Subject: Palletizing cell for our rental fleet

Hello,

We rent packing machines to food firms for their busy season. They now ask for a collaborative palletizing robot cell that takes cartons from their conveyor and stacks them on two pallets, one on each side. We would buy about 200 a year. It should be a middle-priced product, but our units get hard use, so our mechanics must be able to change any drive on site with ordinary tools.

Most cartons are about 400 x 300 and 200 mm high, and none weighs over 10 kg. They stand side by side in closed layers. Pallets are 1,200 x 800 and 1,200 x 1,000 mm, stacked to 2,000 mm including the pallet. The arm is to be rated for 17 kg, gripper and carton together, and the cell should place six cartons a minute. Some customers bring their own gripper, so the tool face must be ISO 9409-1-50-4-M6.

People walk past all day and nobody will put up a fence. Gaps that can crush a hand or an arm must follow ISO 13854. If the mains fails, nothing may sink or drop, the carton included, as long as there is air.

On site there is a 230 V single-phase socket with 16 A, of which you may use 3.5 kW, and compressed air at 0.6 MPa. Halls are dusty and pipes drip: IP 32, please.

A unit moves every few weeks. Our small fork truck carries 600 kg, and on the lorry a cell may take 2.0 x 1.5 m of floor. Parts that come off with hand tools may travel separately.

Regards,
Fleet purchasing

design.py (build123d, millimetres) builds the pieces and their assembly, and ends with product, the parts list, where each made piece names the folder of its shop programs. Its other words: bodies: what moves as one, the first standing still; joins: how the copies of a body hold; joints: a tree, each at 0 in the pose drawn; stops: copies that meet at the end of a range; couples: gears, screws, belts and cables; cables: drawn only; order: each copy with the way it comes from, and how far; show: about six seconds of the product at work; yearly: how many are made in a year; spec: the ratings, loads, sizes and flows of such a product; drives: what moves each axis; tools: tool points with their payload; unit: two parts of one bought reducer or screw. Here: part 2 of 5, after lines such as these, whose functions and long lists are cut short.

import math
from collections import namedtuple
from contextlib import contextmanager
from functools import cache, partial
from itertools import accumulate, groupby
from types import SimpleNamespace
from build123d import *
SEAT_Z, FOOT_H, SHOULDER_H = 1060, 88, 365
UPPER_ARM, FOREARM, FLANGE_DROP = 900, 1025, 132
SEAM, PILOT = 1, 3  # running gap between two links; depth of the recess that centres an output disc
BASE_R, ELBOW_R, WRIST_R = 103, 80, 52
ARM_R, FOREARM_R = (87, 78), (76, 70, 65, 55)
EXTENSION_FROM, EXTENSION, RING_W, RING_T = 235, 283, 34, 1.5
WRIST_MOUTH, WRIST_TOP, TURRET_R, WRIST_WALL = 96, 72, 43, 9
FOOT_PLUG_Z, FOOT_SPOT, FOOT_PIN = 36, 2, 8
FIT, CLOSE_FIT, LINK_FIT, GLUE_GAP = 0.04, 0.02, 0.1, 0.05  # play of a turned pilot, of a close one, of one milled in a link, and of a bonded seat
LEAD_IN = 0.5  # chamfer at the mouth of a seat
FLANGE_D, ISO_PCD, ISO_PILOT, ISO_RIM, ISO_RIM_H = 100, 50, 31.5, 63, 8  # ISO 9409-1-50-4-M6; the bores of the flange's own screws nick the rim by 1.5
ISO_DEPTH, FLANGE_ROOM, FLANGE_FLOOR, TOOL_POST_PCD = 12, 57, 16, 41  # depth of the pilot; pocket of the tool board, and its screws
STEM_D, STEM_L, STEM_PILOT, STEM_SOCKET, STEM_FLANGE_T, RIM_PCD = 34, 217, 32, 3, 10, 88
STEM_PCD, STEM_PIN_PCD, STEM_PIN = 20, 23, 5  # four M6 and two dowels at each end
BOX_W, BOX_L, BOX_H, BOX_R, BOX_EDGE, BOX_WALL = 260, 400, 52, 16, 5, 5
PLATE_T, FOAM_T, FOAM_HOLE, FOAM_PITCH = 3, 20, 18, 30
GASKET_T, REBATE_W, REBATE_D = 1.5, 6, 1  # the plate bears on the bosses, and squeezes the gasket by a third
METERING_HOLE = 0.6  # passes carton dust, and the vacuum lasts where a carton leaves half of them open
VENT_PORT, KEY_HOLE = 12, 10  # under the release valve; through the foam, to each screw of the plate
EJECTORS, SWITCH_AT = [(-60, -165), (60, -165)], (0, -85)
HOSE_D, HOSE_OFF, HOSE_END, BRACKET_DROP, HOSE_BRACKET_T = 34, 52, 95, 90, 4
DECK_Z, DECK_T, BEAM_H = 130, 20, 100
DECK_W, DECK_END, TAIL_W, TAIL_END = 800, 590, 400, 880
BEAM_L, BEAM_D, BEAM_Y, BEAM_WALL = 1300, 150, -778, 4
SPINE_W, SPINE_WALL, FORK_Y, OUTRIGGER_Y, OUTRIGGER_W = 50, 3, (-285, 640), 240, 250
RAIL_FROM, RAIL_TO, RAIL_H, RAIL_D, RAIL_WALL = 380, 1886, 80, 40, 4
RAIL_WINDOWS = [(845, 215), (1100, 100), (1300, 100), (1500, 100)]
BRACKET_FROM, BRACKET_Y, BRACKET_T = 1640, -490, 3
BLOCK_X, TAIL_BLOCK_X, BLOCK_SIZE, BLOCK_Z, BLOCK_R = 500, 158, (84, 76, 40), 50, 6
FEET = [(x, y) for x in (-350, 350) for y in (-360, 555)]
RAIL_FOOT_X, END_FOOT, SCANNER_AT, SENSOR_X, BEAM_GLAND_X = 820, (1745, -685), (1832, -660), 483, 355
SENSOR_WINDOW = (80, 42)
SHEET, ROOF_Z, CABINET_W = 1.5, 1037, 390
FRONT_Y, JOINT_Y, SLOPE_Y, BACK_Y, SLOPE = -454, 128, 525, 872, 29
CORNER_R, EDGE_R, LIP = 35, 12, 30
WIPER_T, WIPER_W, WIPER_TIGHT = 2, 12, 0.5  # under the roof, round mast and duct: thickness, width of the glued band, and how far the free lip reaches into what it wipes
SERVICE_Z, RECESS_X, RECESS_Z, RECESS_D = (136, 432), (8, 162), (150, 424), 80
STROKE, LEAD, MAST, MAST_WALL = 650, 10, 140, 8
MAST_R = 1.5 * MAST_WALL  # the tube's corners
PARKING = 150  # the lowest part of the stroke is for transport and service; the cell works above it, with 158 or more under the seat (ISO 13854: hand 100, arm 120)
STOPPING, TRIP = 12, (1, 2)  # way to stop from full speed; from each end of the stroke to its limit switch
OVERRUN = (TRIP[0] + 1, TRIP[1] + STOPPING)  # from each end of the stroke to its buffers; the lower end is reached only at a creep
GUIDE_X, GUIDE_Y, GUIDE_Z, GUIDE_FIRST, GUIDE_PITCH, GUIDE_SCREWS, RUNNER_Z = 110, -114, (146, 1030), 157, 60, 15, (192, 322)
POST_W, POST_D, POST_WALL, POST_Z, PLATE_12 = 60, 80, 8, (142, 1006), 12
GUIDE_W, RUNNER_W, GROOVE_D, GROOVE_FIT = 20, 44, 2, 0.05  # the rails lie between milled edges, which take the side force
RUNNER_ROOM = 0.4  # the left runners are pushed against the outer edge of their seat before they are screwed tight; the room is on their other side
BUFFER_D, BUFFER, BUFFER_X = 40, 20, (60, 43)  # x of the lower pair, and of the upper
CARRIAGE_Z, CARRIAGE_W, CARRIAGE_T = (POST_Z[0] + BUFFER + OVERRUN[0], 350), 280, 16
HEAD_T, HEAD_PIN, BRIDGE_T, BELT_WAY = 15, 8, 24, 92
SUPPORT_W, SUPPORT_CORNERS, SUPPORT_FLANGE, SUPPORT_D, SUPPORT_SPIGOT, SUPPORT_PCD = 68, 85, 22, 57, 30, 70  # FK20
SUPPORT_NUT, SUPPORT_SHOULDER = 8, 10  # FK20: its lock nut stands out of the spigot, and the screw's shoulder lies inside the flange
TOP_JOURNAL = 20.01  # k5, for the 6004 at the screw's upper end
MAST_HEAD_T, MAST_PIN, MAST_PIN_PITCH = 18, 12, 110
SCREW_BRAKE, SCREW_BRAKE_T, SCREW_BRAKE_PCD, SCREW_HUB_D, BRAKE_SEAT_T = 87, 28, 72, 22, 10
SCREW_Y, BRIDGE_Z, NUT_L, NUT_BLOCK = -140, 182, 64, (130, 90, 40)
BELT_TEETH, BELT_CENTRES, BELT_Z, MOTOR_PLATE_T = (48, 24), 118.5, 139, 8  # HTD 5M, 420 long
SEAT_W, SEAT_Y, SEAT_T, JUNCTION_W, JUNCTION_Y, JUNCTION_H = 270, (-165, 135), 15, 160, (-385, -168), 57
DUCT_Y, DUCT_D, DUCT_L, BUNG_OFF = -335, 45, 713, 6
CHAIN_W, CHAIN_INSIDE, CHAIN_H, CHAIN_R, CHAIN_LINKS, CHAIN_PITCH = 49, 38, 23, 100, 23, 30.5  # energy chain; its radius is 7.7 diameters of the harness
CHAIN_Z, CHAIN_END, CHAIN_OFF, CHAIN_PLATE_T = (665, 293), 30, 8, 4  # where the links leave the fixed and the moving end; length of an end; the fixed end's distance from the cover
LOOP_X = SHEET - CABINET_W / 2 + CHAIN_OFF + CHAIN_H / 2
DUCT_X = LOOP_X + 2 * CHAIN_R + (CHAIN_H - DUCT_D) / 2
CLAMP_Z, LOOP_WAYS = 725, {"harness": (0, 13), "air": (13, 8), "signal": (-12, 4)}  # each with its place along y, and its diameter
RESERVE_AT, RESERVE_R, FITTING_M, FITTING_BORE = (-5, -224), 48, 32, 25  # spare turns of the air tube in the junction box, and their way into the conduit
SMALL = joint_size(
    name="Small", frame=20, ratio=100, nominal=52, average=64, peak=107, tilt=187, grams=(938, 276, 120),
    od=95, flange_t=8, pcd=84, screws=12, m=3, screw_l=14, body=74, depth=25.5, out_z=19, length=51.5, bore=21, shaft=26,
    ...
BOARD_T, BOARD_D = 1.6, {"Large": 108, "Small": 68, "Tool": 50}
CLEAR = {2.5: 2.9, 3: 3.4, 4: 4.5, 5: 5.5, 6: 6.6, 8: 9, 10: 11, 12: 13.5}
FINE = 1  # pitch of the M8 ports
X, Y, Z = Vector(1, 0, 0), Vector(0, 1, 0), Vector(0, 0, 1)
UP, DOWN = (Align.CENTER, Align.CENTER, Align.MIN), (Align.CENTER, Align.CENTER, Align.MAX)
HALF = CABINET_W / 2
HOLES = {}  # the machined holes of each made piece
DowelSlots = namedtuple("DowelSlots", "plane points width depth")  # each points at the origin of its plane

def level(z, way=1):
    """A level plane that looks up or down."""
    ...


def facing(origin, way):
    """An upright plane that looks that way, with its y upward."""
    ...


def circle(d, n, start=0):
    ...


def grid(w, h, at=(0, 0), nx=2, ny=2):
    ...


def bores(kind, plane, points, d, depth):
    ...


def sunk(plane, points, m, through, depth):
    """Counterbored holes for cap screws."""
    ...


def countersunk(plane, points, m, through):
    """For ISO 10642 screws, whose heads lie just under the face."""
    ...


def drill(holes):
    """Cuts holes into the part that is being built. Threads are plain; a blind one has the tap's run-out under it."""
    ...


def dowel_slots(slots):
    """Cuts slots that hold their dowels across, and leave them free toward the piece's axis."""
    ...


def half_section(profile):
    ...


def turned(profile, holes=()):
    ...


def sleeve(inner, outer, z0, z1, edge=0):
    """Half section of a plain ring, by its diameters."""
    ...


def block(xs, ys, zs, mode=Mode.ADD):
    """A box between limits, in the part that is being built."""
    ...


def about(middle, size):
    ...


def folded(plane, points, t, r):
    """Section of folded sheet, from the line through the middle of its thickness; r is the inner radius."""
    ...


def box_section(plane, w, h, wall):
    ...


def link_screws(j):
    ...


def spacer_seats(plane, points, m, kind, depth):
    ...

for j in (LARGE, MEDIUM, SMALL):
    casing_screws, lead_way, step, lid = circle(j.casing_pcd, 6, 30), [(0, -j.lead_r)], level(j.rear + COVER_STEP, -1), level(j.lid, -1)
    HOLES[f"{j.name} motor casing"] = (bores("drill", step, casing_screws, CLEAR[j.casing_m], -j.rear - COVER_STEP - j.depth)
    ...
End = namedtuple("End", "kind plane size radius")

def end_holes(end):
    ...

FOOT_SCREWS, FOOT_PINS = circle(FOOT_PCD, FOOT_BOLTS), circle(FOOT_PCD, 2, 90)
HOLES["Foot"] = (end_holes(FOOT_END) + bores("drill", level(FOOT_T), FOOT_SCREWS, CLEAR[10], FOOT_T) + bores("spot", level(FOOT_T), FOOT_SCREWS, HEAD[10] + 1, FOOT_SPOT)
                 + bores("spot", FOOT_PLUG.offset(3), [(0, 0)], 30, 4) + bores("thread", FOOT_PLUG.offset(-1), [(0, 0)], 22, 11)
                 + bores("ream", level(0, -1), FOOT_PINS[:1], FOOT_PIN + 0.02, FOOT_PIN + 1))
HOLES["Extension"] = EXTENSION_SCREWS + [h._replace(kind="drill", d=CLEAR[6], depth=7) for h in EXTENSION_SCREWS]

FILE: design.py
def cover_ring(r):
    """Slit, and a little small, so that it springs into its groove."""
    with BuildPart() as ring:
        revolve(half_section(sleeve(2 * (r - RING_T) - 0.3, 2 * r, 0.2, RING_W - 0.2)), Axis.Z)
        block(about(0, 1), (0, r + 1), (0, RING_W), Mode.SUBTRACT)
    return ring.part


def make_elbow_ring():
    return cover_ring(FOREARM_R[1])


def make_forearm_ring():
    return cover_ring(FOREARM_R[2])


# ---------------------------------------------------------------- Tool flange and gripper: z = 0 is the face of the flange

FLANGE_T = FLANGE_DROP - WRIST_MOUTH - SEAM
FLANGE_END = End("flange", level(FLANGE_T), SMALL, FLANGE_D / 2)
FLANGE_PROFILE = [(0, ISO_DEPTH), (ISO_PILOT / 2, ISO_DEPTH), (ISO_PILOT / 2, 0, 0.5), (ISO_RIM / 2, 0, 0.5), (ISO_RIM / 2, ISO_RIM_H), (FLANGE_D / 2, ISO_RIM_H, 1.5), (FLANGE_D / 2, FLANGE_T, 0.5), ((SMALL.disc + FIT) / 2, FLANGE_T, 0.5),
                  ((SMALL.disc + FIT) / 2, FLANGE_T - PILOT), (FLANGE_ROOM / 2, FLANGE_T - PILOT, 0.5), (FLANGE_ROOM / 2, FLANGE_FLOOR), (0, FLANGE_FLOOR)]
FLANGE_PORTS = [facing(Vector(x, y, 0) * (FLANGE_D / 2 - 1) + Z * 18, Vector(x, y)) for x, y in circle(2, 4)[:2] + circle(2, 4)[3:]]  # two teach buttons and the tool socket
ISO_SCREWS, ISO_PIN, TOOL_POSTS = circle(ISO_PCD, 4, 45), [(ISO_PCD / 2, 0)], circle(TOOL_POST_PCD, 3, 60)
HOLES["Tool flange"] = (sunk(level(0, -1), link_screws(SMALL), SMALL.link_m, FLANGE_T - PILOT, FLANGE_T - SMALL.link_t) + end_holes(FLANGE_END)[-1:]
                        + bores("tap", level(0, -1), ISO_SCREWS, 6, 12) + bores("ream", level(0, -1), ISO_PIN, 6, 7) + spacer_seats(level(FLANGE_FLOOR), TOOL_POSTS, 2.5, "tap", 7.5)
                        + [h for p in FLANGE_PORTS for h in bores("spot", p.offset(1), [(0, 0)], 14, 1) + bores("fine", p, [(0, 0)], 8, 14) + bores("spot", p.offset(-14), [(0, 0)], 8 - FINE, 8)])


def make_tool_flange():
    return turned(FLANGE_PROFILE, HOLES["Tool flange"])


def make_tool_board():
    """Bare board in the flange's pocket, for the tool socket and the teach buttons"""
    with BuildPart() as board:
        with BuildSketch():
            Circle(BOARD_D["Tool"] / 2)
            with Locations(TOOL_POSTS):
                Circle(1.35, mode=Mode.SUBTRACT)
        extrude(amount=BOARD_T)
    return board.part


STEM_TOP, STEM_BOSS = STEM_SOCKET - STEM_FLANGE_T, 5
STEM_FLANGE_PROFILE = [(0, STEM_BOSS), ((ISO_PILOT - FIT) / 2, STEM_BOSS, 0.5), ((ISO_PILOT - FIT) / 2, 0), (WRIST_R, 0, 0.5), (WRIST_R, -STEM_FLANGE_T, 0.5), (STEM_PILOT / 2, -STEM_FLANGE_T, 0.5),
                       (STEM_PILOT / 2, STEM_TOP), (0, STEM_TOP)]
STEM_SCREWS, STEM_PINS, RIM_HOLES = circle(STEM_PCD, 4, 45), circle(STEM_PIN_PCD, 2), circle(RIM_PCD, 12, -105)
BRACKET_SCREWS = RIM_HOLES[:2]  # only the two that the hose bracket takes are tapped
HOLES["Stem flange"] = (bores("drill", level(STEM_BOSS), STEM_SCREWS, CLEAR[6], STEM_BOSS - STEM_TOP) + bores("drill", level(-STEM_FLANGE_T, -1), ISO_SCREWS, CLEAR[6], STEM_FLANGE_T)
                        + bores("ream", level(0), ISO_PIN, 6.02, 6) + bores("thread", level(0), BRACKET_SCREWS, 5, STEM_FLANGE_T))
STEM_FLANGE_SLOTS = DowelSlots(level(STEM_TOP, -1), STEM_PINS, STEM_PIN + FIT, STEM_PIN + 1)  # the pilot centres the stem, the dowels only take torque
STEM_END = [(0, 0), ((STEM_PILOT - FIT) / 2, 0, 0.5), ((STEM_PILOT - FIT) / 2, STEM_SOCKET + 0.5), (STEM_D / 2, STEM_SOCKET + 0.5)]
STEM_PROFILE = [(r, -z, *edge) for r, z, *edge in STEM_END] + [(r, z - STEM_L, *edge) for r, z, *edge in STEM_END[::-1]]
STEM_FACES = level(0), level(-STEM_L, -1)
HOLES["Stem"] = [h for face in STEM_FACES for h in bores("tap", face, STEM_SCREWS, 6, 15) + bores("ream", face, STEM_PINS, STEM_PIN, STEM_PIN + 1.5)]


def make_stem_flange():
    with BuildPart() as flange:
        revolve(half_section(STEM_FLANGE_PROFILE), Axis.Z)
        drill(HOLES["Stem flange"])
        dowel_slots(STEM_FLANGE_SLOTS)
    return flange.part


def make_stem():
    return turned(STEM_PROFILE, HOLES["Stem"])


HOSE_BRACKET_W, HOSE_BRACKET_Y = 56, -58
HOLES["Hose bracket"] = bores("drill", level(0), BRACKET_SCREWS, CLEAR[5], HOSE_BRACKET_T)


def make_hose_bracket():
    t = HOSE_BRACKET_T
    with BuildPart() as bracket:
        extrude(folded(Plane.YZ, [(-33, -t / 2), (HOSE_BRACKET_Y, -t / 2), (HOSE_BRACKET_Y, -BRACKET_DROP), (-HOSE_END - 28, -BRACKET_DROP)], t, t), HOSE_BRACKET_W / 2, both=True)
        drill(HOLES["Hose bracket"] + bores("drill", level(t / 2 - BRACKET_DROP), [(0, -HOSE_END)], HOSE_D + 2, t))
    return bracket.part


def conduit_gland():
    r, t = HOSE_D / 2, HOSE_BRACKET_T / 2
    return turned([(r, -t - 4), (r + 3, -t - 4, 1), (r + 3, -t), (r + 1, -t), (r + 1, t), (r + 6, t), (r + 6, t + 6, 1), (r, t + 6)])


# Vacuum box: a cast tray, open below; z = 0 is its top
BOX_TOP = STEM_TOP - STEM_L + STEM_SOCKET
PLATE_SCREWS = grid(BOX_W - 22, 4 * FOAM_PITCH, ny=4) + grid(100, BOX_L - 22)
PORTS = grid(FOAM_PITCH, FOAM_PITCH, nx=8, ny=12)
SWITCH_SCREWS = grid(0, 70, SWITCH_AT, nx=1)
BOX_PADS = [((0, 0), 56), *((p, 26) for p in EJECTORS), *((p, 14) for p in SWITCH_SCREWS)]
PAD_T, FEED_W = 13, 10  # a rib as high as the pads feeds those of the switch from the stem's
RIB_T, RIB_SPAN, RIB_WAYS = 5.5, (21, 178), [Vector(p).normalized() for p in grid(1, 2)]  # they prop the plate between its holes, and leave the air a way round both ends
HOLES["Vacuum box"] = (bores("spot", level(0), [(0, 0)], STEM_PILOT, STEM_SOCKET) + sunk(level(-PAD_T, -1), STEM_SCREWS, 6, PAD_T - STEM_SOCKET, 1)
                       + bores("thread", level(0), EJECTORS, 16, PAD_T) + bores("tap", level(0), SWITCH_SCREWS, 4, 8) + bores("drill", level(0), [SWITCH_AT], VENT_PORT, PAD_T)
                       + bores("tap", level(-BOX_H, -1), PLATE_SCREWS, 4, 10))
BOX_SLOTS = DowelSlots(level(-STEM_SOCKET), STEM_PINS, STEM_PIN + FIT, STEM_PIN + 0.5)


def box_outside():
    with BuildPart() as tray:
        with BuildSketch(level(-BOX_H)):
            RectangleRounded(BOX_W, BOX_L, BOX_R)
        extrude(amount=BOX_H, taper=1.2)
        fillet(tray.edges().group_by(Axis.Z)[-1], BOX_EDGE)
    return tray.part


def box_room():
    """The hollow, round the bosses of the plate's screws, the ribs and the pads under the top."""
    with BuildPart() as room:
        with BuildSketch(level(-BOX_WALL, -1)):
            RectangleRounded(BOX_W - 2 * BOX_WALL - 3, BOX_L - 2 * BOX_WALL - 3, BOX_R - BOX_WALL - 1)
        extrude(amount=BOX_H, taper=-1.5)
        fillet(room.edges().group_by(Axis.Z)[-1], 3)
        for x, y in PLATE_SCREWS:
            outward = math.copysign(1, x) * X if abs(x) > BOX_W / 3 else math.copysign(1, y) * Y
            with BuildSketch(Plane((x, y, 1 - BOX_WALL), outward, -Z)):
                SlotCenterPoint((8, 0), (0, 0), 13)
            extrude(amount=BOX_H + 2, taper=1.5, mode=Mode.SUBTRACT)
        for way in RIB_WAYS:
            with BuildSketch(Plane(way * sum(RIB_SPAN) / 2 + Z * (1 - BOX_WALL), way, -Z)):
                SlotOverall(RIB_SPAN[1] - RIB_SPAN[0], RIB_T)
            extrude(amount=BOX_H + 2, taper=1, mode=Mode.SUBTRACT)
        with Locations(level(-BOX_WALL)):
            for at, d in BOX_PADS:
                with Locations(at):
                    Cone(d / 2 - 1, d / 2, PAD_T - BOX_WALL, align=DOWN, mode=Mode.SUBTRACT)
        with BuildSketch(level(-BOX_WALL)):
            Polygon(*oblong(about(0, FEED_W), (SWITCH_SCREWS[0][1], 0)), align=None)
        extrude(amount=BOX_WALL - PAD_T, taper=3, mode=Mode.SUBTRACT)
    return room.part


def rim_band(plane, outward, inward):
    """A band along the box's edge."""
    with BuildSketch(plane) as band:
        RectangleRounded(BOX_W + 2 * outward, BOX_L + 2 * outward, BOX_R + outward)
        RectangleRounded(BOX_W - 2 * inward, BOX_L - 2 * inward, BOX_R - inward, mode=Mode.SUBTRACT)
    return band.sketch


def make_vacuum_box():
    with BuildPart() as tray:
        add(box_outside())
        add(box_room(), mode=Mode.SUBTRACT)
        extrude(rim_band(level(-BOX_H), 1, REBATE_W), REBATE_D, Z, mode=Mode.SUBTRACT)
        drill(HOLES["Vacuum box"])
        dowel_slots(BOX_SLOTS)
    return tray.part


def pad(t, holes):
    with BuildPart() as sheet:
        with BuildSketch():
            RectangleRounded(BOX_W, BOX_L, BOX_R)
        extrude(amount=t)
        drill(holes)
    return sheet.part


HOLES["Suction plate"] = (countersunk(level(0, -1), PLATE_SCREWS, 4, PLATE_T)
                          + bores("drill", level(0, -1), PORTS, METERING_HOLE, PLATE_T))


def make_suction_plate():
    return pad(PLATE_T, HOLES["Suction plate"])


def make_gasket():
    with BuildPart() as gasket:
        extrude(rim_band(level(0), 0, REBATE_W - 0.2), GASKET_T, Z)
    return gasket.part


HOLES["Foam pad"] = bores("spot", level(FOAM_T), PORTS, FOAM_HOLE, FOAM_T) + bores("spot", level(FOAM_T), PLATE_SCREWS, KEY_HOLE, FOAM_T)


def make_foam_pad():
    return pad(FOAM_T, HOLES["Foam pad"])


def ejector():
    """Cartridge with a push-in inlet on top, exhaust ports in its hexagon, and its suction mouth below."""
    with BuildPart() as unit:
        revolve(half_section([(0, -40), (6.5, -40), (6.5, -12), (8, -12), (8, 0), (7, 0), (7, 18, 1), (0, 18)]), Axis.Z)
        with BuildSketch():
            RegularPolygon(10, 6, major_radius=False)
        extrude(amount=8)
        drill(bores("drill", level(18), [(0, 0)], 6, 9) + bores("drill", level(18), [(0, 0)], 2, 58) + bores("drill", facing((0, -10, 4), -Y), [(0, 0)], 4, 20))
    return unit.part


def vacuum_switch():
    """With the release valve, which lets air into the box through the filters in its sides."""
    with BuildPart() as unit:
        block(about(0, 24), about(0, 90), (0, 18))
        fillet(unit.edges().filter_by(Axis.Y).group_by(Axis.Z)[-1], 4)
        drill(sunk(level(18), grid(0, 70, nx=1), 4, 18, 5) + bores("drill", level(0, -1), [(0, 0)], VENT_PORT, 4)
              + [h for way in (X, -X) for h in bores("drill", facing(way * 12 + Z * 7.5, way), [(0, 0)], 10, 1)])
    return unit.part


def switch_plug():
    """On the end of the vacuum switch."""
    with BuildPart() as plug:
        block(about(0, 20), (-57, -45), (1, 17))
        fillet(plug.edges().filter_by(Axis.Y), 3)
    return plug.part


def y_piece():
    with BuildPart() as unit:
        Cylinder(7, 16, align=UP)
        with Locations(grid(11, 0, ny=1)):
            Cylinder(6, 14, align=DOWN)
        drill(bores("drill", level(16), [(0, 0)], 8.2, 17) + bores("drill", level(-14, -1), grid(11, 0, ny=1), 6.2, 13.5))
    return unit.part


def strap(r):
    """Steel band round a link, with a foot for the holder at +x, and the worm that draws it tight."""
    with BuildPart() as band:
        revolve(half_section(sleeve(2 * r, 2 * r + 1.6, -9, 9)), Axis.Z)
        block((r + 0.2, r + 1), about(0, 30), about(0, 18))
        with Locations(Rot(0, 0, math.degrees(34 / r)) * Pos(r + 0.3, 0)):
            Box(8, 18, 14, align=(Align.MIN, Align.CENTER, Align.CENTER))
            with Locations(facing((4.5, 9, 0), Y)):
                Cylinder(3.5, 6, align=UP)
    return band.part


def conduit_holder():
    with BuildPart() as holder:
        with BuildSketch(level(-11)):
            with Locations((HOSE_OFF - 1, 0)):
                Circle(HOSE_D / 2 + 6)
                RectangleRounded(16, HOSE_D + 28, 3)  # hinge and catch
            Rectangle(HOSE_OFF - 1, 30, align=(Align.MIN, Align.CENTER))
            with Locations((HOSE_OFF - 1, 0)):
                Circle(HOSE_D / 2 + 0.5, mode=Mode.SUBTRACT)
        extrude(amount=22)
    return holder.part


# ---------------------------------------------------------------- Base: drawn where it stands

DECK_UNDER = DECK_Z - DECK_T
BEAM_Z, BEAM_BACK, TAIL_T, CAP_T = DECK_UNDER - BEAM_H / 2, BEAM_Y + BEAM_D, 10, 4
RAIL_Y, RAIL_TOP = BEAM_Y + BEAM_WALL + RAIL_D / 2, BEAM_Z + RAIL_H / 2
SPINE_X = (TAIL_W - SPINE_W) / 2
BLOCK_SCREWS = grid(50, 36)
COVER_Y = (FRONT_Y + JOINT_Y) / 2
COVER_SCREWS = grid(360, 237, (0, COVER_Y), ny=3)
CABINET_SCREWS = grid(330, 325, (0, 495), ny=3)
COLUMN_SCREWS = [(x, y) for x in (-120, 120) for y in (-285, -225, -55)]
DECK_WAY, WAY_D, SCANNER_WAY, SCANNER_WAY_D = (-70, -380), 25, (1700, SCANNER_AT[1] + 18), 14  # for the leads of sensors and scanners
CLAMP_HOLE, DECK_CLAMP_HOLES = CLEAR[6], grid(150, 0, (0, -280), ny=1) + grid(2 * SPINE_X, 0, (0, 660), ny=1)  # hold the deck on the router; column foot and cabinet floor shut them
HOLES["Deck"] = (bores("thread", level(DECK_Z), FEET, 16, DECK_T) + bores("thread", level(DECK_Z), COLUMN_SCREWS, 12, DECK_T)
                 + bores("tap", level(DECK_Z), COVER_SCREWS + CABINET_SCREWS, 6, 12) + bores("drill", level(DECK_Z), DECK_CLAMP_HOLES, CLAMP_HOLE, DECK_T))


def plate(plane, outline, t, holes=(), windows=(), r=0):
    """A flat piece: its outline, with corners of radius r, less windows (middle, width, height, radius) and holes."""
    with BuildPart() as piece:
        with BuildSketch(plane) as flat:
            Polygon(*outline, align=None)
            if r:
                fillet(flat.vertices(), r)
            for middle, w, h, corner in windows:
                with Locations(middle):
                    RectangleRounded(w, h, corner, mode=Mode.SUBTRACT)
        extrude(amount=t, dir=plane.z_dir)
        drill(holes)
    return piece.part


def oblong(xs, ys):
    return [(xs[0], ys[0]), (xs[1], ys[0]), (xs[1], ys[1]), (xs[0], ys[1])]


def both_sides(points):
    """An outline from its right half."""
    return points + [(-x, y) for x, y in points[::-1]]


def make_deck():
    half = [(BEAM_L / 2, BEAM_Y), (BEAM_L / 2, BEAM_BACK), (DECK_W / 2, BEAM_BACK), (DECK_W / 2, DECK_END), (TAIL_W / 2, DECK_END), (TAIL_W / 2, TAIL_END)]
    under_cabinet = [((0, 495), 300, 700, 20)]
    return plate(level(DECK_UNDER), both_sides(half), DECK_T, HOLES["Deck"] + bores("drill", level(DECK_Z), [DECK_WAY], WAY_D, DECK_T), under_cabinet, r=10)


# Tubes: section (w, h, wall), span (from, to) and windows (plane, middle, width, height, depth); their holes are in HOLES. Each lies along its own X.
Tube = namedtuple("Tube", "section span windows")
WINDOW_R = 6
BEAM_FRONT, BEAM_REAR = facing((0, -BEAM_D / 2, 0), -Y), facing((0, BEAM_D / 2, 0), Y)
RAIL_FRONT, RAIL_REAR = facing((0, -RAIL_D / 2, 0), -Y), facing((0, RAIL_D / 2, 0), Y)
SENSOR_AT, BEAM_GLANDS = ([(-x, -10), (x, -10)] for x in (SENSOR_X, BEAM_GLAND_X))
TUBES = {"Crossbeam": Tube((BEAM_D, BEAM_H, BEAM_WALL), about(0, BEAM_L - 2 * CAP_T), [(BEAM_REAR, p, *SENSOR_WINDOW, BEAM_WALL) for p in SENSOR_AT]),
         "Spine": Tube((SPINE_W, BEAM_H, SPINE_WALL), (BEAM_BACK, TAIL_END - TAIL_T), [(facing((0, -SPINE_W / 2, 0), -Y), (y, 0), 180, 60, SPINE_W) for y in FORK_Y]),
         "Outrigger": Tube((OUTRIGGER_W, BEAM_H, BEAM_WALL), (TAIL_W / 2, DECK_W / 2 - 5), []),
         "Post": Tube((POST_W, POST_D, POST_WALL), POST_Z, []),
         "Mast": Tube((MAST, MAST, MAST_WALL), (CARRIAGE_Z[0], SEAT_Z - SEAT_T - MAST_HEAD_T), [])}
SENSOR_SCREWS = grid(SENSOR_WINDOW[0] + 20, 0, ny=1)
SENSOR_HOLES = [(x + u, z) for x, z in SENSOR_AT for u, _ in SENSOR_SCREWS]  # countersunk, so that a pallet meets only the steel


def block_screws(x, z):
    return [(x + u, z + v) for u, v in BLOCK_SCREWS]


HOLES["Crossbeam"] = (bores("drill", BEAM_FRONT, [p for x in (-BLOCK_X, BLOCK_X) for p in block_screws(x, BLOCK_Z - BEAM_Z)], CLEAR[8], BEAM_WALL)
                      + bores("drill", BEAM_FRONT, [(x, 0) for x in (-590, -425, 425, 590)], 14, BEAM_WALL) + bores("drill", BEAM_REAR, [(0, 0)], WAY_D, BEAM_WALL)
                      + countersunk(BEAM_REAR, SENSOR_HOLES, 4, BEAM_WALL) + bores("thread", BEAM_REAR, BEAM_GLANDS, 22, BEAM_WALL))
for name, side in (("Left rail", -1), ("Right rail", 1)):
    TUBES[name] = Tube((RAIL_D, RAIL_H, RAIL_WALL), sorted((side * RAIL_FROM, side * RAIL_TO)), [(RAIL_REAR, (-side * x, 0), w, 46, RAIL_WALL) for x, w in RAIL_WINDOWS])
    HOLES[name] = (bores("drill", RAIL_FRONT, block_screws(side * BLOCK_X, BLOCK_Z - BEAM_Z), CLEAR[8], RAIL_WALL) + bores("drill", RAIL_FRONT, [(side * x, 0) for x in (760, 925)], 9, RAIL_WALL)
                   + bores("drill", RAIL_REAR, [(-side * SCANNER_WAY[0], 0)], SCANNER_WAY_D, RAIL_WALL)
                   + bores("thread", level(-RAIL_H / 2, -1), [(side * RAIL_FOOT_X, 0)], 10, RAIL_WALL)
                   + bores("drill", level(RAIL_H / 2), [(side * RAIL_FOOT_X, 0)], CLEAR[10], RAIL_WALL))  # the foot's spindle runs in the lower wall, and the upper one guides it
GUIDE_HOLES = [GUIDE_FIRST + GUIDE_PITCH * k for k in range(GUIDE_SCREWS)]
HOLES["Post"] = bores("thread", level(POST_D / 2 - GROOVE_D), [(z, 0) for z in GUIDE_HOLES], 5, POST_WALL - GROOVE_D)


def tube(name):
    size = TUBES[name]
    with BuildPart() as piece:
        extrude(box_section(Plane.YZ.offset(size.span[0]), *size.section), size.span[1] - size.span[0])
        for plane, middle, w, h, depth in size.windows:
            with BuildSketch(plane), Locations(middle):
                RectangleRounded(w, h, WINDOW_R)
            extrude(amount=-depth, mode=Mode.SUBTRACT)
        drill(HOLES.get(name, []))
    return piece.part


def make_crossbeam():
    return tube("Crossbeam")


def make_spine():
    return tube("Spine")


def make_outrigger():
    return tube("Outrigger")


def make_left_rail():
    return tube("Left rail")


def make_right_rail():
    return tube("Right rail")


def make_beam_cap():
    """Closes the crossbeam, but for the notch of the rail."""
    notch, top, slot = BEAM_WALL + RAIL_D + 1, BEAM_H / 2, RAIL_H / 2 + 1
    return plate(level(0), [(0, -top), (BEAM_D, -top), (BEAM_D, top), (0, top), (0, slot), (notch, slot), (notch, -slot), (0, -slot)], CAP_T, r=3)


HOLES["Tail plate"] = bores("thread", level(TAIL_T), [p for x in (-TAIL_BLOCK_X, TAIL_BLOCK_X) for p in block_screws(x, BLOCK_Z - BEAM_Z)], 8, TAIL_T)
HOLES["Castor block"] = sunk(level(BLOCK_SIZE[2]), BLOCK_SCREWS, 8, BLOCK_SIZE[2], 9)


def make_tail_plate():
    return plate(level(0), oblong(about(0, TAIL_W), about(0, BEAM_H)), TAIL_T, HOLES["Tail plate"], r=3)


HOLES["Nut plate"] = bores("thread", level(TAIL_T), block_screws(0, BLOCK_Z - BEAM_Z), 8, TAIL_T)


def make_nut_plate():
    """Lies in a rail, and takes the screws that hold it in the crossbeam"""
    return plate(level(0), oblong(about(0, BLOCK_SIZE[0]), about(0, RAIL_H - 3 * RAIL_WALL - 1)), TAIL_T, HOLES["Nut plate"], r=3)


def make_castor_block():
    return plate(level(0), oblong(about(0, BLOCK_SIZE[0]), about(0, BLOCK_SIZE[1])), BLOCK_SIZE[2], HOLES["Castor block"], r=BLOCK_R)


SCANNER_SCREWS = grid(70, 70)


def scanner_bracket():
    """A shelf behind the end of the right rail, with a skirt at the back and one toward the middle; z = 0 is its underside."""
    t, reach, rail = BRACKET_T, 2 * BRACKET_T, RAIL_Y + RAIL_D / 2
    with BuildPart() as shelf:
        extrude(folded(Plane.YZ.offset(BRACKET_FROM + reach + t), [(RAIL_Y - RAIL_D / 2 + 6, t / 2), (BRACKET_Y - t / 2, t / 2), (BRACKET_Y - t / 2, -RAIL_H)], t, t), RAIL_TO - BRACKET_FROM - reach - t)
        extrude(folded(Plane.XZ.offset(reach + t - BRACKET_Y), [(BRACKET_FROM + 30, t / 2), (BRACKET_FROM + t / 2, t / 2), (BRACKET_FROM + t / 2, -RAIL_H)], t, t), BRACKET_Y - reach - t - rail - 1)
        drill(bores("drill", level(t), [END_FOOT], 11, t) + bores("drill", level(t), grid(70, 70, SCANNER_AT), CLEAR[5], t) + bores("drill", level(t), [SCANNER_WAY], SCANNER_WAY_D, t))
    return shelf.part


def make_right_bracket():
    return scanner_bracket()


def make_left_bracket():
    with BuildPart() as shelf:
        add(scanner_bracket().mirror(Plane.YZ))
    return shelf.part


BOSS_H = 16

BOSS_PROFILE = sleeve(0, 24, -BOSS_H, 0, 0.8)
HOLES["Foot boss"] = bores("thread", level(0), [(0, 0)], 10, BOSS_H)


def make_foot_boss():
    return turned(BOSS_PROFILE, HOLES["Foot boss"])


def levelling_foot(m, d, top):
    if m == 10:
        return turned([(0, 0), (d / 2, 0), (d / 2, 4), (9, 9), (m / 2, 9), (m / 2, top, 1), (0, top)])
    with BuildPart() as foot:
        revolve(half_section([(0, 0), (d / 2, 0), (d / 2, 8), (d / 2 - 12, 17), (14, 23), (11, 30), (m / 2, 30), (m / 2, top, 1.5), (0, top)]), Axis.Z)
        with BuildSketch(level(38)):
            RegularPolygon(12, 6, major_radius=False)
        extrude(amount=14)
    return foot.part


def rail_plug():
    with BuildPart() as plug:
        with BuildSketch(Plane.YZ):
            RectangleRounded(RAIL_D, RAIL_H, 1.5 * RAIL_WALL)
        extrude(amount=4)
        extrude(box_section(Plane.YZ, RAIL_D - 2 * RAIL_WALL, RAIL_H - 2 * RAIL_WALL, 2), -15)
    return plug.part


def scanner():
    """Base with its plugs at -x, conical window, lid on two stays."""
    with BuildPart() as unit:
        block(about(0, 96), about(0, 96), (0, 36))
        fillet(unit.edges().filter_by(Axis.Z), 12)
        revolve(half_section([(0, 36), (27, 36), (36, 78), (48, 78), (48, 86, 2), (0, 86)]), Axis.Z)
        with Locations(level(36)), Locations(grid(0, 56, (32, 0), nx=1)):
            Cylinder(4, 42, align=UP)
        with Locations(facing((-48, 0, 18), -X)), Locations(grid(36, 0, ny=1)):
            Cylinder(11, 18, align=UP)
        drill(bores("thread", level(0, -1), SCANNER_SCREWS, 5, 11))
    return unit.part


def beam_gland():
    """Stoppered, until a conveyor's lead is drawn in."""
    with BuildPart() as gland:
        revolve(half_section([(0, -8), (11, -8, 0.8), (11, 0), (12, 0), (12, 26), (9, 32), (6, 32), (6, 34), (0, 34)]), Axis.Z)
        for z, height in ((0, 6), (13, 12)):
            with BuildSketch(level(z)):
                RegularPolygon(13.5, 6, major_radius=False)
            extrude(amount=height)
    return gland.part


def sensor_threads():
    return bores("thread", level(0), SENSOR_SCREWS, 4, 8)


def pallet_sensor():
    """Lies inside the crossbeam, with its face against the wall, and looks out through the window."""
    with BuildPart() as unit:
        block(about(0, SENSOR_WINDOW[0] + 34), about(0, SENSOR_WINDOW[1] + 6), (-8, 0))
        block(about(0, 52), about(0, 30), (-28, 0))
        drill(sensor_threads() + bores("drill", level(0), grid(22, 0, ny=1), 16, 1))
    return unit.part


# ---------------------------------------------------------------- Lift: below the seat

POST_Y, HEAD_Z = GUIDE_Y + GROOVE_D - POST_D / 2, POST_Z[1] + PLATE_12
POST_IN, CARRIAGE_Y, MOTOR_Y, BRIDGE_TOP = GUIDE_X - POST_W / 2, -MAST / 2 - CARRIAGE_T, SCREW_Y - BELT_CENTRES, BRIDGE_Z + BRIDGE_T
NUT_TOP, RUNNER_Y, SUPPORT_TOP = HEAD_Z - BUFFER - OVERRUN[1] - STROKE, CARRIAGE_Y + GROOVE_D, BRIDGE_TOP + SUPPORT_FLANGE
NUT_Z, BRIDGE_Y = NUT_TOP - NUT_BLOCK[2], (SCREW_Y - 64, SCREW_Y + 42)
SCREW_BRAKE_Z, SCREW_BRAKE_SCREWS, MAST_PINS = SUPPORT_TOP + BRAKE_SEAT_T, circle(SCREW_BRAKE_PCD, 4), circle(MAST_PIN_PITCH, 2)
CARRIAGE_SEATS = [(RUNNER_ROOM / 2 - GUIDE_X, RUNNER_W + RUNNER_ROOM), (0, NUT_BLOCK[0] + 2), (GUIDE_X, RUNNER_W + 2)]  # middle and width: the left runners lead, the right ones follow their rail
LOWER_BUFFERS, UPPER_BUFFERS = (grid(2 * x, 0, (0, y), ny=1) for x, y in zip(BUFFER_X, (CARRIAGE_Y + 10, SCREW_Y)))  # under the carriage plate; over the nut block
POST_CAP_SCREWS, MAST_SCREWS = grid(0, 44, nx=1), grid(90, 90)
SUPPORT_SCREWS, MOTOR_SCREWS, NUT_SCREWS = circle(SUPPORT_PCD, 4, 45), circle(90, 4, 45), [p for p in circle(51, 8) if abs(p[0]) > 1]  # FK20; 80 mm servo flange; DIN 69051 nut
RUNNER_SCREWS, TENSION_SCREWS = grid(32, 36), grid(104, 34, (0, SCREW_Y - 29))
TENSION_SLOTS, TENSION_SLOT = [(x, y + 4) for x, y in TENSION_SCREWS], (CLEAR[8], 25, 4)  # middles; width, length and corner radius
NUT_BLOCK_SCREWS = grid(100, 20, (0, NUT_Z + NUT_BLOCK[2] / 2))
LIMIT_Z = (NUT_Z - TRIP[0], NUT_TOP + STROKE + TRIP[1])  # the nut block passes 3 before the switches
ZONE_Z = CARRIAGE_Z[0] + PARKING - 5  # the carriage plate's edge covers the zone switch from 5 under the working stroke down to the buffers
LIMIT_SCREWS = grid(0, 24, nx=1)
HEAD_SCREWS = [(x + u, POST_Y + v) for x in (-GUIDE_X, GUIDE_X) for u, v in POST_CAP_SCREWS]
HEAD_PINS = grid(2 * GUIDE_X, 0, (0, POST_Y), ny=1)
HOLES["Post"] += bores("thread", facing((0, POST_W / 2, 0), Y), [(-z - v, 0) for z in LIMIT_Z for _, v in LIMIT_SCREWS] + [(-ZONE_Z, v) for _, v in LIMIT_SCREWS], 4, POST_WALL)
HOLES["Column foot"] = bores("thread", level(POST_Z[0]), LOWER_BUFFERS, 8, PLATE_12)
HOLES["Post cap"] = bores("thread", level(PLATE_12), POST_CAP_SCREWS, 8, PLATE_12) + bores("ream", level(PLATE_12), [(0, 0)], HEAD_PIN, HEAD_PIN)
HOLES["Bridge"] = bores("ream", level(BRIDGE_TOP), [(0, SCREW_Y)], SUPPORT_D + CLOSE_FIT, BRIDGE_T) + bores("thread", level(BRIDGE_TOP), [(x, y + SCREW_Y) for x, y in SUPPORT_SCREWS], 6, BRIDGE_T)
HOLES["Motor plate"] = (bores("ream", level(BRIDGE_Z), [(0, MOTOR_Y)], 70 + FIT, MOTOR_PLATE_T) + bores("thread", level(BRIDGE_Z), [(x, y + MOTOR_Y) for x, y in MOTOR_SCREWS], 6, MOTOR_PLATE_T)
                        + bores("thread", level(BRIDGE_Z), TENSION_SCREWS, 8, MOTOR_PLATE_T))
HEAD_TOP = level(HEAD_Z + HEAD_T)
HOLES["Column head"] = (bores("ream", HEAD_TOP, [(0, SCREW_Y)], 42 + CLOSE_FIT, HEAD_T) + bores("ream", HEAD_TOP, HEAD_PINS, HEAD_PIN + 0.02, HEAD_T)
                        + bores("thread", HEAD_TOP, UPPER_BUFFERS, 8, HEAD_T) + sunk(HEAD_TOP, HEAD_SCREWS, 8, HEAD_T, 8))
HOLES["Mast head"] = bores("thread", level(MAST_HEAD_T), MAST_SCREWS, 12, MAST_HEAD_T) + bores("ream", level(MAST_HEAD_T), MAST_PINS, MAST_PIN, MAST_PIN)
CARRIAGE_FACE, CARRIAGE_BACK = facing((0, RUNNER_Y, 0), -Y), facing((0, -MAST / 2, 0), -Y)
CLAMP_HOLES = grid(NUT_BLOCK[0] + 23, 130, (0, sum(CARRIAGE_Z) / 2))  # hold the plate on the mill
HOLES["Carriage plate"] = (bores("drill", CARRIAGE_FACE, [(x + u, z + v) for x in (-GUIDE_X, GUIDE_X) for z in RUNNER_Z for u, v in RUNNER_SCREWS], CLEAR[5], CARRIAGE_T - GROOVE_D)
                           + bores("thread", CARRIAGE_FACE, NUT_BLOCK_SCREWS, 8, CARRIAGE_T - GROOVE_D) + bores("drill", CARRIAGE_BACK.offset(CARRIAGE_T), CLAMP_HOLES, CLAMP_HOLE, CARRIAGE_T))
BRAKE_SEAT_PROFILE = sleeve(40, SCREW_BRAKE + 1, SUPPORT_TOP, SCREW_BRAKE_Z, LEAD_IN)
HOLES["Brake seat"] = countersunk(level(SCREW_BRAKE_Z), SUPPORT_SCREWS, 6, BRAKE_SEAT_T) + bores("thread", level(SCREW_BRAKE_Z), SCREW_BRAKE_SCREWS, 4, BRAKE_SEAT_T)
NUT_SEAT = level(NUT_Z, -1).shift_origin((0, SCREW_Y, NUT_Z))  # the block rests on the nut's flange
HOLES["Nut block"] = (bores("ream", NUT_SEAT, [(0, 0)], 40 + FIT, NUT_BLOCK[2]) + bores("tap", NUT_SEAT, NUT_SCREWS, 6, 12)
                      + sunk(CARRIAGE_FACE.offset(NUT_BLOCK[1]), NUT_BLOCK_SCREWS, 8, NUT_BLOCK[1], 32))
SEAT_UNDER = SEAT_Z - SEAT_T
SEAT_CLAMP_HOLES = grid(40, 110)  # hold the seat on the mill; the mast's head shuts them
TONGUE = JUNCTION_W / 2 - SHEET - 0.1
JUNCTION_SCREWS = [(y, SEAT_UNDER + 9) for y in (JUNCTION_Y[0] + 30, JUNCTION_Y[1] - 30)]
HOLES["Seat"] = (bores("drill", level(SEAT_Z), MAST_SCREWS, CLEAR[12], SEAT_T) + bores("thread", level(SEAT_Z), FOOT_SCREWS, 10, SEAT_T) + bores("ream", level(SEAT_Z), [(DUCT_X, DUCT_Y)], DUCT_D + 0.1, SEAT_T)
                 + bores("ream", level(SEAT_Z), FOOT_PINS, FOOT_PIN, FOOT_PIN) + bores("ream", level(SEAT_UNDER, -1), MAST_PINS, MAST_PIN + 0.02, SEAT_T)
                 + bores("drill", level(SEAT_Z), SEAT_CLAMP_HOLES, CLAMP_HOLE, SEAT_T)
                 + [h for s in (1, -1) for h in bores("tap", facing((s * TONGUE, 0, 0), s * X), [(s * y, z) for y, z in JUNCTION_SCREWS], 4, 10)])


def make_column_foot():
    """A fork: the belt comes off under the pulleys, and out at the front."""
    half = [(BELT_WAY / 2, SCREW_Y + BELT_WAY / 2), (BELT_WAY / 2, -310), (160, -310), (160, -30)]
    return plate(level(DECK_Z), both_sides(half), PLATE_12, HOLES["Column foot"] + bores("drill", level(POST_Z[0]), COLUMN_SCREWS, CLEAR[12], PLATE_12), r=10)


def make_post():
    """The grooves of both posts are milled after welding, in one clamping with the bridge's seat and the caps."""
    with BuildPart() as post:
        add(tube("Post"))
        block(POST_Z, about(0, GUIDE_W + GROOVE_FIT), (POST_D / 2 - GROOVE_D, POST_D / 2), Mode.SUBTRACT)
    return post.part


def make_post_cap():
    return plate(level(0), oblong(about(0, POST_W - 2), about(0, POST_D - 2 * GROOVE_D - 2)), PLATE_12, HOLES["Post cap"], r=11)


def bridge_blank(windows=()):
    return plate(level(BRIDGE_Z), oblong(about(0, 2 * POST_IN), BRIDGE_Y), BRIDGE_T, HOLES["Bridge"], windows, r=6)


def make_bridge():
    """Faced and bored after welding, square to the rails. Its slots let the motor plate go out by 4 to tension the belt, and in by 12 to take it off."""
    return bridge_blank([(at, *TENSION_SLOT) for at in TENSION_SLOTS])


def make_motor_plate():
    """A fork that hangs under the bridge, on both sides of the screw's support."""
    half = [(50, MOTOR_Y - 48), (70, BRIDGE_Y[0]), (70, SCREW_Y + 5), (32, SCREW_Y + 5), (32, SCREW_Y - 43)]
    return plate(level(BRIDGE_Z - MOTOR_PLATE_T), both_sides(half), MOTOR_PLATE_T, HOLES["Motor plate"], r=6)


def make_column_head():
    """Dowelled to the post caps; rails, runners and carriage plate pass behind it."""
    edge, waist = GUIDE_X + POST_W / 2, GUIDE_X - RUNNER_W / 2 - 4
    half = [(edge, POST_Y - POST_D / 2 - 10), (edge, GUIDE_Y - 2), (waist, GUIDE_Y - 2), (waist, CARRIAGE_Y - 3)]
    return plate(level(HEAD_Z), both_sides(half), HEAD_T, HOLES["Column head"], r=6)


def make_mast():
    return tube("Mast")


def make_mast_head():
    """Faced after welding, square to the runners' seats."""
    return plate(level(0), oblong(about(0, MAST), about(0, MAST)), MAST_HEAD_T, HOLES["Mast head"], r=MAST_R)


def carriage_blank():
    return plate(CARRIAGE_BACK, oblong(about(0, CARRIAGE_W), CARRIAGE_Z), CARRIAGE_T, HOLES["Carriage plate"], r=6)


def make_carriage_plate():
    """The seats of runners and nut block are milled after welding, in one plane."""
    with BuildPart() as carriage:
        add(carriage_blank())
        for x, width in CARRIAGE_SEATS:
            block(about(x, width), (CARRIAGE_Y, RUNNER_Y), CARRIAGE_Z, Mode.SUBTRACT)
    return carriage.part


def make_nut_block():
    return plate(level(NUT_Z), oblong(about(0, NUT_BLOCK[0]), (RUNNER_Y - NUT_BLOCK[1], RUNNER_Y)), NUT_BLOCK[2], HOLES["Nut block"], r=BLOCK_R)


def make_brake_seat():
    """Lies on the flange of the FK20, and is centred by the four countersunk screws that hold both."""
    return turned(BRAKE_SEAT_PROFILE, HOLES["Brake seat"])


def make_seat():
    half = [(TONGUE, JUNCTION_Y[0] + 2), (TONGUE, SEAT_Y[0]), (SEAT_W / 2, SEAT_Y[0]), (SEAT_W / 2, SEAT_Y[1])]
    return plate(level(SEAT_UNDER), both_sides(half), SEAT_T, HOLES["Seat"], r=3)


def make_duct():
    return turned(sleeve(DUCT_D - 5, DUCT_D, -DUCT_L, 0))


DUCT_END, CHAIN_SCREWS = SEAT_Z - DUCT_L, grid(20, 0, ny=1)
FIXED_END = facing((LOOP_X - CHAIN_H / 2, DUCT_Y, CHAIN_Z[0] + CHAIN_END / 2), X)
MOVING_END = facing((DUCT_X + DUCT_D / 2, DUCT_Y, CHAIN_Z[1] + CHAIN_END / 2), -X)
U_BOLT_R, U_BOLT_L, U_BOLT_Z = DUCT_D / 2 + 3, 36, DUCT_END + 7
U_BOLT_HOLES = grid(2 * U_BOLT_R, 0, (0, U_BOLT_Z - MOVING_END.origin.Z), ny=1)
HOLES["Chain plate"] = bores("thread", level(0), CHAIN_SCREWS, 4, CHAIN_PLATE_T)


def make_chain_plate():
    """Carries the energy chain's moving end under the duct."""
    outline = oblong(about(0, 2 * U_BOLT_R + 19), (-CHAIN_END / 2, U_BOLT_HOLES[0][1] + 10))
    return plate(level(-CHAIN_PLATE_T), outline, CHAIN_PLATE_T, HOLES["Chain plate"] + bores("drill", level(0), U_BOLT_HOLES, CLEAR[6], CHAIN_PLATE_T), r=3)


def u_bolt():
    with BuildPart() as bolt:
        with BuildSketch(Plane.YZ), Locations((U_BOLT_R, 0)):
            Circle(3)
        revolve(axis=Axis.Z, revolution_arc=180)
        with Locations(Plane.YZ), Locations(grid(2 * U_BOLT_R, 0, ny=1)):
            Cylinder(3, U_BOLT_L, align=UP)
    return bolt.part


def chain_end():
    """A floor between two cheeks; the lines are tied to it."""
    with BuildPart() as end:
        block(about(0, CHAIN_W), about(0, CHAIN_END), (0, CHAIN_H))
        block(about(0, CHAIN_INSIDE), about(0, CHAIN_END), (3, CHAIN_H), Mode.SUBTRACT)
        drill(countersunk(level(3), CHAIN_SCREWS, 4, 3))
    return end.part


def tray(w, l, sides, ends):
    """A sheet with four flanges that hang from z = 0; sides and ends give their depths."""
    t, u, v = SHEET, (w - SHEET) / 2, (l - SHEET) / 2
    with BuildPart() as piece:
        extrude(folded(Plane.XZ, [(-u, -sides[0]), (-u, -t / 2), (u, -t / 2), (u, -sides[1])], t, t), l / 2 - 3 * t, both=True)
        extrude(folded(Plane.YZ, [(-v, -ends[0]), (-v, -t / 2), (v, -t / 2), (v, -ends[1])], t, t), w / 2 - 3 * t, both=True)
    return piece.part


JUNCTION_TOP, JUNCTION_MID, JUNCTION_L = SEAT_Z + JUNCTION_H, sum(JUNCTION_Y) / 2, JUNCTION_Y[1] - JUNCTION_Y[0]
JUNCTION_PORT, JUNCTION_WAY = facing((JUNCTION_W / 2, -270 - JUNCTION_MID, -30), X), facing((0, JUNCTION_L / 2, FOOT_PLUG_Z - JUNCTION_H), Y)


def make_junction_box():
    deep = JUNCTION_H + SEAT_T - 1
    with BuildPart() as box:
        add(tray(JUNCTION_W, JUNCTION_L, (deep, deep), (deep, JUNCTION_H - 1)))
        drill(bores("drill", facing((JUNCTION_W / 2, -JUNCTION_MID, -JUNCTION_TOP), X), JUNCTION_SCREWS, CLEAR[4], JUNCTION_W) + bores("drill", JUNCTION_PORT, [(0, 0)], FITTING_M + 0.3, SHEET)
              + bores("drill", JUNCTION_WAY, [(0, 0)], 20, SHEET))
    return box.part


def guide_rail():
    """Size 20 profile rail, along z; it stands on y = 0."""
    with BuildPart() as rail:
        block(about(0, GUIDE_W), (0, 17.5), GUIDE_Z)
        for x in (-10, 10):
            block(about(x, 5), (6, 11), GUIDE_Z, Mode.SUBTRACT)
        drill(sunk(facing((0, 17.5, 0), Y), [(0, z) for z in GUIDE_HOLES], 5, 17.5, 8.5))
    return rail.part


def runner_threads():
    return bores("thread", facing((0, 30, 0), Y), RUNNER_SCREWS, 5, 7.5)


def runner():
    with BuildPart() as unit:
        block(about(0, RUNNER_W), (4.6, 30), about(0, 77.5))
        block(about(0, 20.1), (0, 17.55), about(0, 80), Mode.SUBTRACT)
        for x in (-10, 10):
            block(about(x, 4.8), (6.05, 10.95), about(0, 77.5))
        drill(runner_threads())
    return unit.part


SHAFT_END, HUB_TOP, SUPPORT_Z = BRIDGE_Z - 40, BELT_Z + 28, (BRIDGE_TOP - SUPPORT_SPIGOT, SUPPORT_TOP - SUPPORT_SHOULDER)
THREAD_Z = SCREW_BRAKE_Z + SCREW_BRAKE_T + 2
SCREW_END_D, MOTOR_SHAFT_D, KEY_L = 17, 19, 20
KEYS = {SCREW_END_D: (5, 3, 2.3), MOTOR_SHAFT_D: (6, 3.5, 2.8), SCREW_HUB_D: (6, 3.5, 2.8)}  # DIN 6885 by shaft: width, depth in the shaft, depth in the hub


def key(d, z=(SHAFT_END + HUB_TOP) / 2):
    """Where it lies in its shaft."""
    w, deep, _ = KEYS[d]
    with BuildPart() as piece:
        with BuildSketch(Plane((d / 2 - deep, 0, z), Z, X)):
            SlotOverall(KEY_L, w)
        extrude(amount=w)
    return piece.part


def keyed_shaft(d, rest):
    with BuildPart() as shaft:
        revolve(half_section([(0, SHAFT_END), (d / 2, SHAFT_END, 0.5), (d / 2, HUB_TOP), *rest]), Axis.Z)
        add(key(d), mode=Mode.SUBTRACT)
    return shaft.part


def brake_key():
    return key(SCREW_HUB_D, SCREW_BRAKE_Z + SCREW_BRAKE_T / 2)


def ball_screw():
    top, hub, thread, journal = HEAD_Z + PLATE_12, SCREW_HUB_D / 2, THREAD_Z, TOP_JOURNAL / 2
    with BuildPart() as screw:
        add(keyed_shaft(SCREW_END_D, [(10, HUB_TOP), (10, SUPPORT_Z[1]), (hub, SUPPORT_Z[1]), (hub, thread), (12.5, thread), (12.5, HEAD_Z), (journal, HEAD_Z), (journal, top, 0.5), (0, top)]))
        add(brake_key(), mode=Mode.SUBTRACT)
    return screw.part


def screw_brake():
    """Friction plate, armature, springs and coil round the room of the disc, and the speed sensor at its side."""
    low, high, rim = SCREW_BRAKE_Z, SCREW_BRAKE_Z + SCREW_BRAKE_T, SCREW_BRAKE / 2
    with BuildPart() as unit:
        revolve(half_section([(17.5, low), (rim, low, 0.5), (rim, high, 1), (17.5, high), (17.5, low + 9.2), (31, low + 9.2), (31, low + 2.8), (17.5, low + 2.8)]), Axis.Z)
        with Locations(facing((-rim + 2, 0, low + 16), -X)):
            Cylinder(6, 12, align=UP)
        drill(sunk(level(high), SCREW_BRAKE_SCREWS, 4, SCREW_BRAKE_T, 7))
    return unit.part


def screw_brake_disc():
    low, (w, _, deep) = SCREW_BRAKE_Z, KEYS[SCREW_HUB_D]
    with BuildPart() as disc:
        revolve(half_section(sleeve(SCREW_HUB_D + CLOSE_FIT, 34, low + 1, low + SCREW_BRAKE_T - 1, 0.5)), Axis.Z)
        revolve(half_section(sleeve(32, 60, low + 3, low + 9)), Axis.Z)
        block((0, SCREW_HUB_D / 2 + deep), about(0, w + 0.02), (low, low + SCREW_BRAKE_T), Mode.SUBTRACT)
    return disc.part


def ball_nut():
    with BuildPart() as unit:
        revolve(half_section([(12.55, 12 - NUT_L), (20, 12 - NUT_L, 1), (20, 0), (31, 0), (31, 12, 0.5), (12.55, 12)]), Axis.Z)
        for y in (-30, 30):
            block(about(0, 62), about(y, 12), (0, 12), Mode.SUBTRACT)
        drill(bores("drill", level(12), NUT_SCREWS, CLEAR[6], 12))
    return unit.part


def support_housing():
    """FK20: a square flange with turned corners, and one spigot."""
    with BuildPart() as unit:
        with BuildSketch(level(BRIDGE_TOP)):
            Rectangle(SUPPORT_W, SUPPORT_W)
            Circle(SUPPORT_CORNERS / 2, mode=Mode.INTERSECT)
        extrude(amount=SUPPORT_FLANGE)
        revolve(half_section(sleeve(0, SUPPORT_D, *SUPPORT_Z, 0.5)), Axis.Z)
        drill(sunk(level(SUPPORT_TOP), SUPPORT_SCREWS, 6, SUPPORT_FLANGE, 10) + bores("drill", level(SUPPORT_TOP), [(0, 0)], 30, SUPPORT_SHOULDER))
        add(support_sleeve(0.05), mode=Mode.SUBTRACT)
    return unit.part


def support_sleeve(play=0):
    """Inner rings of the paired bearings, with their spacers and lock nut."""
    low, high, bore = *SUPPORT_Z, 0 if play else 10
    return turned([(bore, low - SUPPORT_NUT), (16, low - SUPPORT_NUT), (16, low - 0.5), (14 + play, low - 0.5), (14 + play, low + 7 - play), (17 + play, low + 7 - play),
                   (17 + play, high - 7 + play), (14 + play, high - 7 + play), (14 + play, high), (bore, high)])


def servo_case():
    with BuildPart() as unit:
        block(about(0, 80), about(0, 80), (0, 165))
        chamfer(unit.edges().filter_by(Axis.Z), 4)
        with Locations(level(8)), Locations(MOTOR_SCREWS):
            Box(17, 17, 160, align=UP, mode=Mode.SUBTRACT)
        Cylinder(35, 3, align=DOWN)
        block(about(0, 40), (-52, -40), (65, 105))  # power, brake and encoder plugs
        drill(bores("drill", level(8), MOTOR_SCREWS, CLEAR[6], 8) + bores("drill", level(-3, -1), [(0, 0)], 20.1, 60))
    return unit.part


def servo_shaft():
    return keyed_shaft(MOTOR_SHAFT_D, [(MOTOR_SHAFT_D / 2, BRIDGE_Z - 4), (10, BRIDGE_Z - 4), (10, BRIDGE_Z + 56.95), (0, BRIDGE_Z + 56.95)])


def pulley_r(teeth):
    return round(teeth * 5 / math.pi / 2 - 0.57, 2)


def set_screw_seat(d):
    return facing((0, d / 2 + 7, HUB_TOP - BELT_Z - 4), Y)


def pulley_thread(d, beyond=0):
    return bores("thread", set_screw_seat(d), [(0, 0)], 5, 7 + beyond)


def pulley(teeth, d):
    """Two flanges, the hub above them with its set screw, and a keyway; the teeth are left plain"""
    r, bore, hub, top, (w, _, deep) = pulley_r(teeth), d / 2 + 0.01, d / 2 + 7, HUB_TOP - BELT_Z, KEYS[d]
    with BuildPart() as wheel:
        revolve(half_section([(bore, 0), (r + 3, 0), (r + 3, 1.5), (r, 1.5), (r, 18.5), (r + 3, 18.5), (r + 3, 20), (hub, 20), (hub, top), (bore, top)]), Axis.Z)
        block((0, d / 2 + deep), about(0, w + 0.02), (0, top), Mode.SUBTRACT)
        drill(pulley_thread(d, 1))
    return wheel.part


def belt():
    big, small = map(pulley_r, BELT_TEETH)
    with BuildPart() as band:
        for grow, mode in ((2.5, Mode.ADD), (0, Mode.SUBTRACT)):
            lean = (big - small) / BELT_CENTRES
            ends = [(r + grow, y) for r, y in ((big, 0), (small, -BELT_CENTRES))]
            with BuildSketch():
                for r, y in ends:
                    with Locations((0, y)):
                        Circle(r)
                Polygon(*both_sides([(r * math.sqrt(1 - lean ** 2), y - r * lean) for r, y in ends[::-1]]), align=None)
            extrude(amount=15, mode=mode)
    return band.part


def buffer():
    """A pair gives 4.4 kN a millimetre, and stops the lift from full speed and peak thrust within 5: the seat stays off the roof, and the runners on their rails."""
    return turned([(0, -10), (4, -10), (4, 0), (BUFFER_D / 2, 0), (BUFFER_D / 2, BUFFER, 1), (0, BUFFER)])


def loop_ways(plane, depth, x=0):
    return [h for y, d in LOOP_WAYS.values() for h in bores("drill", plane, [(x, y)], d, depth)]


def loop_clamp():
    """Two halves and their screws, on a plate that is welded to the cover."""
    wall = SHEET - HALF - LOOP_X
    with BuildPart() as unit:
        block((wall, wall + 3), about(0, 74), about(0, 30))
        block((wall, 13), about(0, 64), about(0, 26))
        with Locations(facing((13, 0, 0), X)), Locations(grid(50, 0, ny=1)):
            Cylinder(5, 6, align=UP)
        drill(loop_ways(level(13), 26))
    return unit.part


def duct_plug():
    """Split rubber bung in the duct's lower end, which keeps the three lines off its edge."""
    bore = DUCT_D / 2 - 2.5 + 0.4
    return turned([(0, -4), (DUCT_D / 2, -4, 1), (DUCT_D / 2, 0), (bore, 0), (bore, 20, 1.5), (0, 20)], loop_ways(level(20), 24, BUNG_OFF))


def limit_switch():
    with BuildPart() as unit:
        block(about(0, 18), about(0, 36), (0, 12))
        drill(sunk(level(12), LIMIT_SCREWS, 4, 12, 5))
    return unit.part


def zone_switch():
    """Its head looks across the edge of the carriage plate, 3 from it."""
    head = CARRIAGE_Y + CARRIAGE_T / 2 - POST_Y
    with BuildPart() as unit:
        block(about(0, 26), (-20, POST_D / 2), (0, 12))
        block(about(0, 26), (22, head + 13), (3, 24))
        drill(sunk(level(12), LIMIT_SCREWS, 4, 12, 5))
    return unit.part


# ---------------------------------------------------------------- Blue cover and service panel

INSIDE = HALF - SHEET
FRONT, SERVICE = facing((0, FRONT_Y, 0), -Y), facing((0, FRONT_Y - SHEET, 0), -Y)
SERVICE_SCREWS = grid(368, 257, (0, sum(SERVICE_Z) / 2))
RECESS_AT, RECESS_SIZE = (sum(RECESS_X) / 2, sum(RECESS_Z) / 2), (RECESS_X[1] - RECESS_X[0], RECESS_Z[1] - RECESS_Z[0])
RECESS_BACK = facing((0, FRONT_Y + RECESS_D - SHEET, 0), -Y)
SOCKET_AT, AIR_AT, MAINS_AT, REGULATOR_AT, VALVE_AT = (-112, 287), (-108, 181), (-22, 181), (115, 312), (62, 205)
SOCKET_SCREWS, REGULATOR_SCREWS, VALVE_SCREWS = grid(32, 90), grid(26, 0, ny=1), grid(40, 0, ny=1)
AIR_WAY = facing((RECESS_X[0] + SHEET, RECESS_BACK.origin.Y - 24, REGULATOR_AT[1]), X)  # in the recess's side, in line with the regulator's inlet


def moved(points, by):
    return [(x + by[0], y + by[1]) for x, y in points]


def make_cover_side():
    wall = HALF - SHEET / 2
    with BuildPart() as side:
        extrude(folded(Plane.XZ, [(wall, ROOF_Z - LIP), (wall, DECK_Z + SHEET / 2), (166, DECK_Z + SHEET / 2)], SHEET, SHEET), (JOINT_Y - FRONT_Y) / 2, both=True)
        drill(bores("drill", level(DECK_Z + SHEET), [(x, y - COVER_Y) for x, y in COVER_SCREWS if x > 0], 8, SHEET))
    return side.part


COVER_RIB_W = 35


def make_cover_rib():
    """Stiffens the free rear edge of a side"""
    return plate(level(0), oblong(about(0, COVER_RIB_W), (DECK_Z + 4, ROOF_Z - LIP)), SHEET)


def make_cover_roof():
    wall, top = HALF - SHEET / 2, ROOF_Z - SHEET / 2
    with BuildPart() as roof:
        extrude(folded(Plane.XZ.offset(-JOINT_Y), both_sides([(wall, ROOF_Z - LIP), (wall, top)]), SHEET, EDGE_R - SHEET), JOINT_Y - FRONT_Y)
        with BuildSketch(level(ROOF_Z)):
            RectangleRounded(MAST + 8, MAST + 8, MAST_R + 2)
            with Locations((DUCT_X, DUCT_Y)):
                Circle(DUCT_D / 2 + 4)
        extrude(amount=-SHEET, mode=Mode.SUBTRACT)
    return roof.part


def mast_wiper():
    """As it is free, under the roof; it ends short of the column's head."""
    outside, bore = about(0, MAST + 8 + 2 * WIPER_W), MAST - 2 * WIPER_TIGHT
    return plate(level(ROOF_Z - SHEET - WIPER_T), oblong(outside, outside), WIPER_T, windows=[((0, 0), bore, bore, MAST_R - WIPER_TIGHT)], r=3)


def duct_wiper():
    return turned(sleeve(DUCT_D - 2 * WIPER_TIGHT, DUCT_D + 8 + 2 * WIPER_W, 0, WIPER_T))
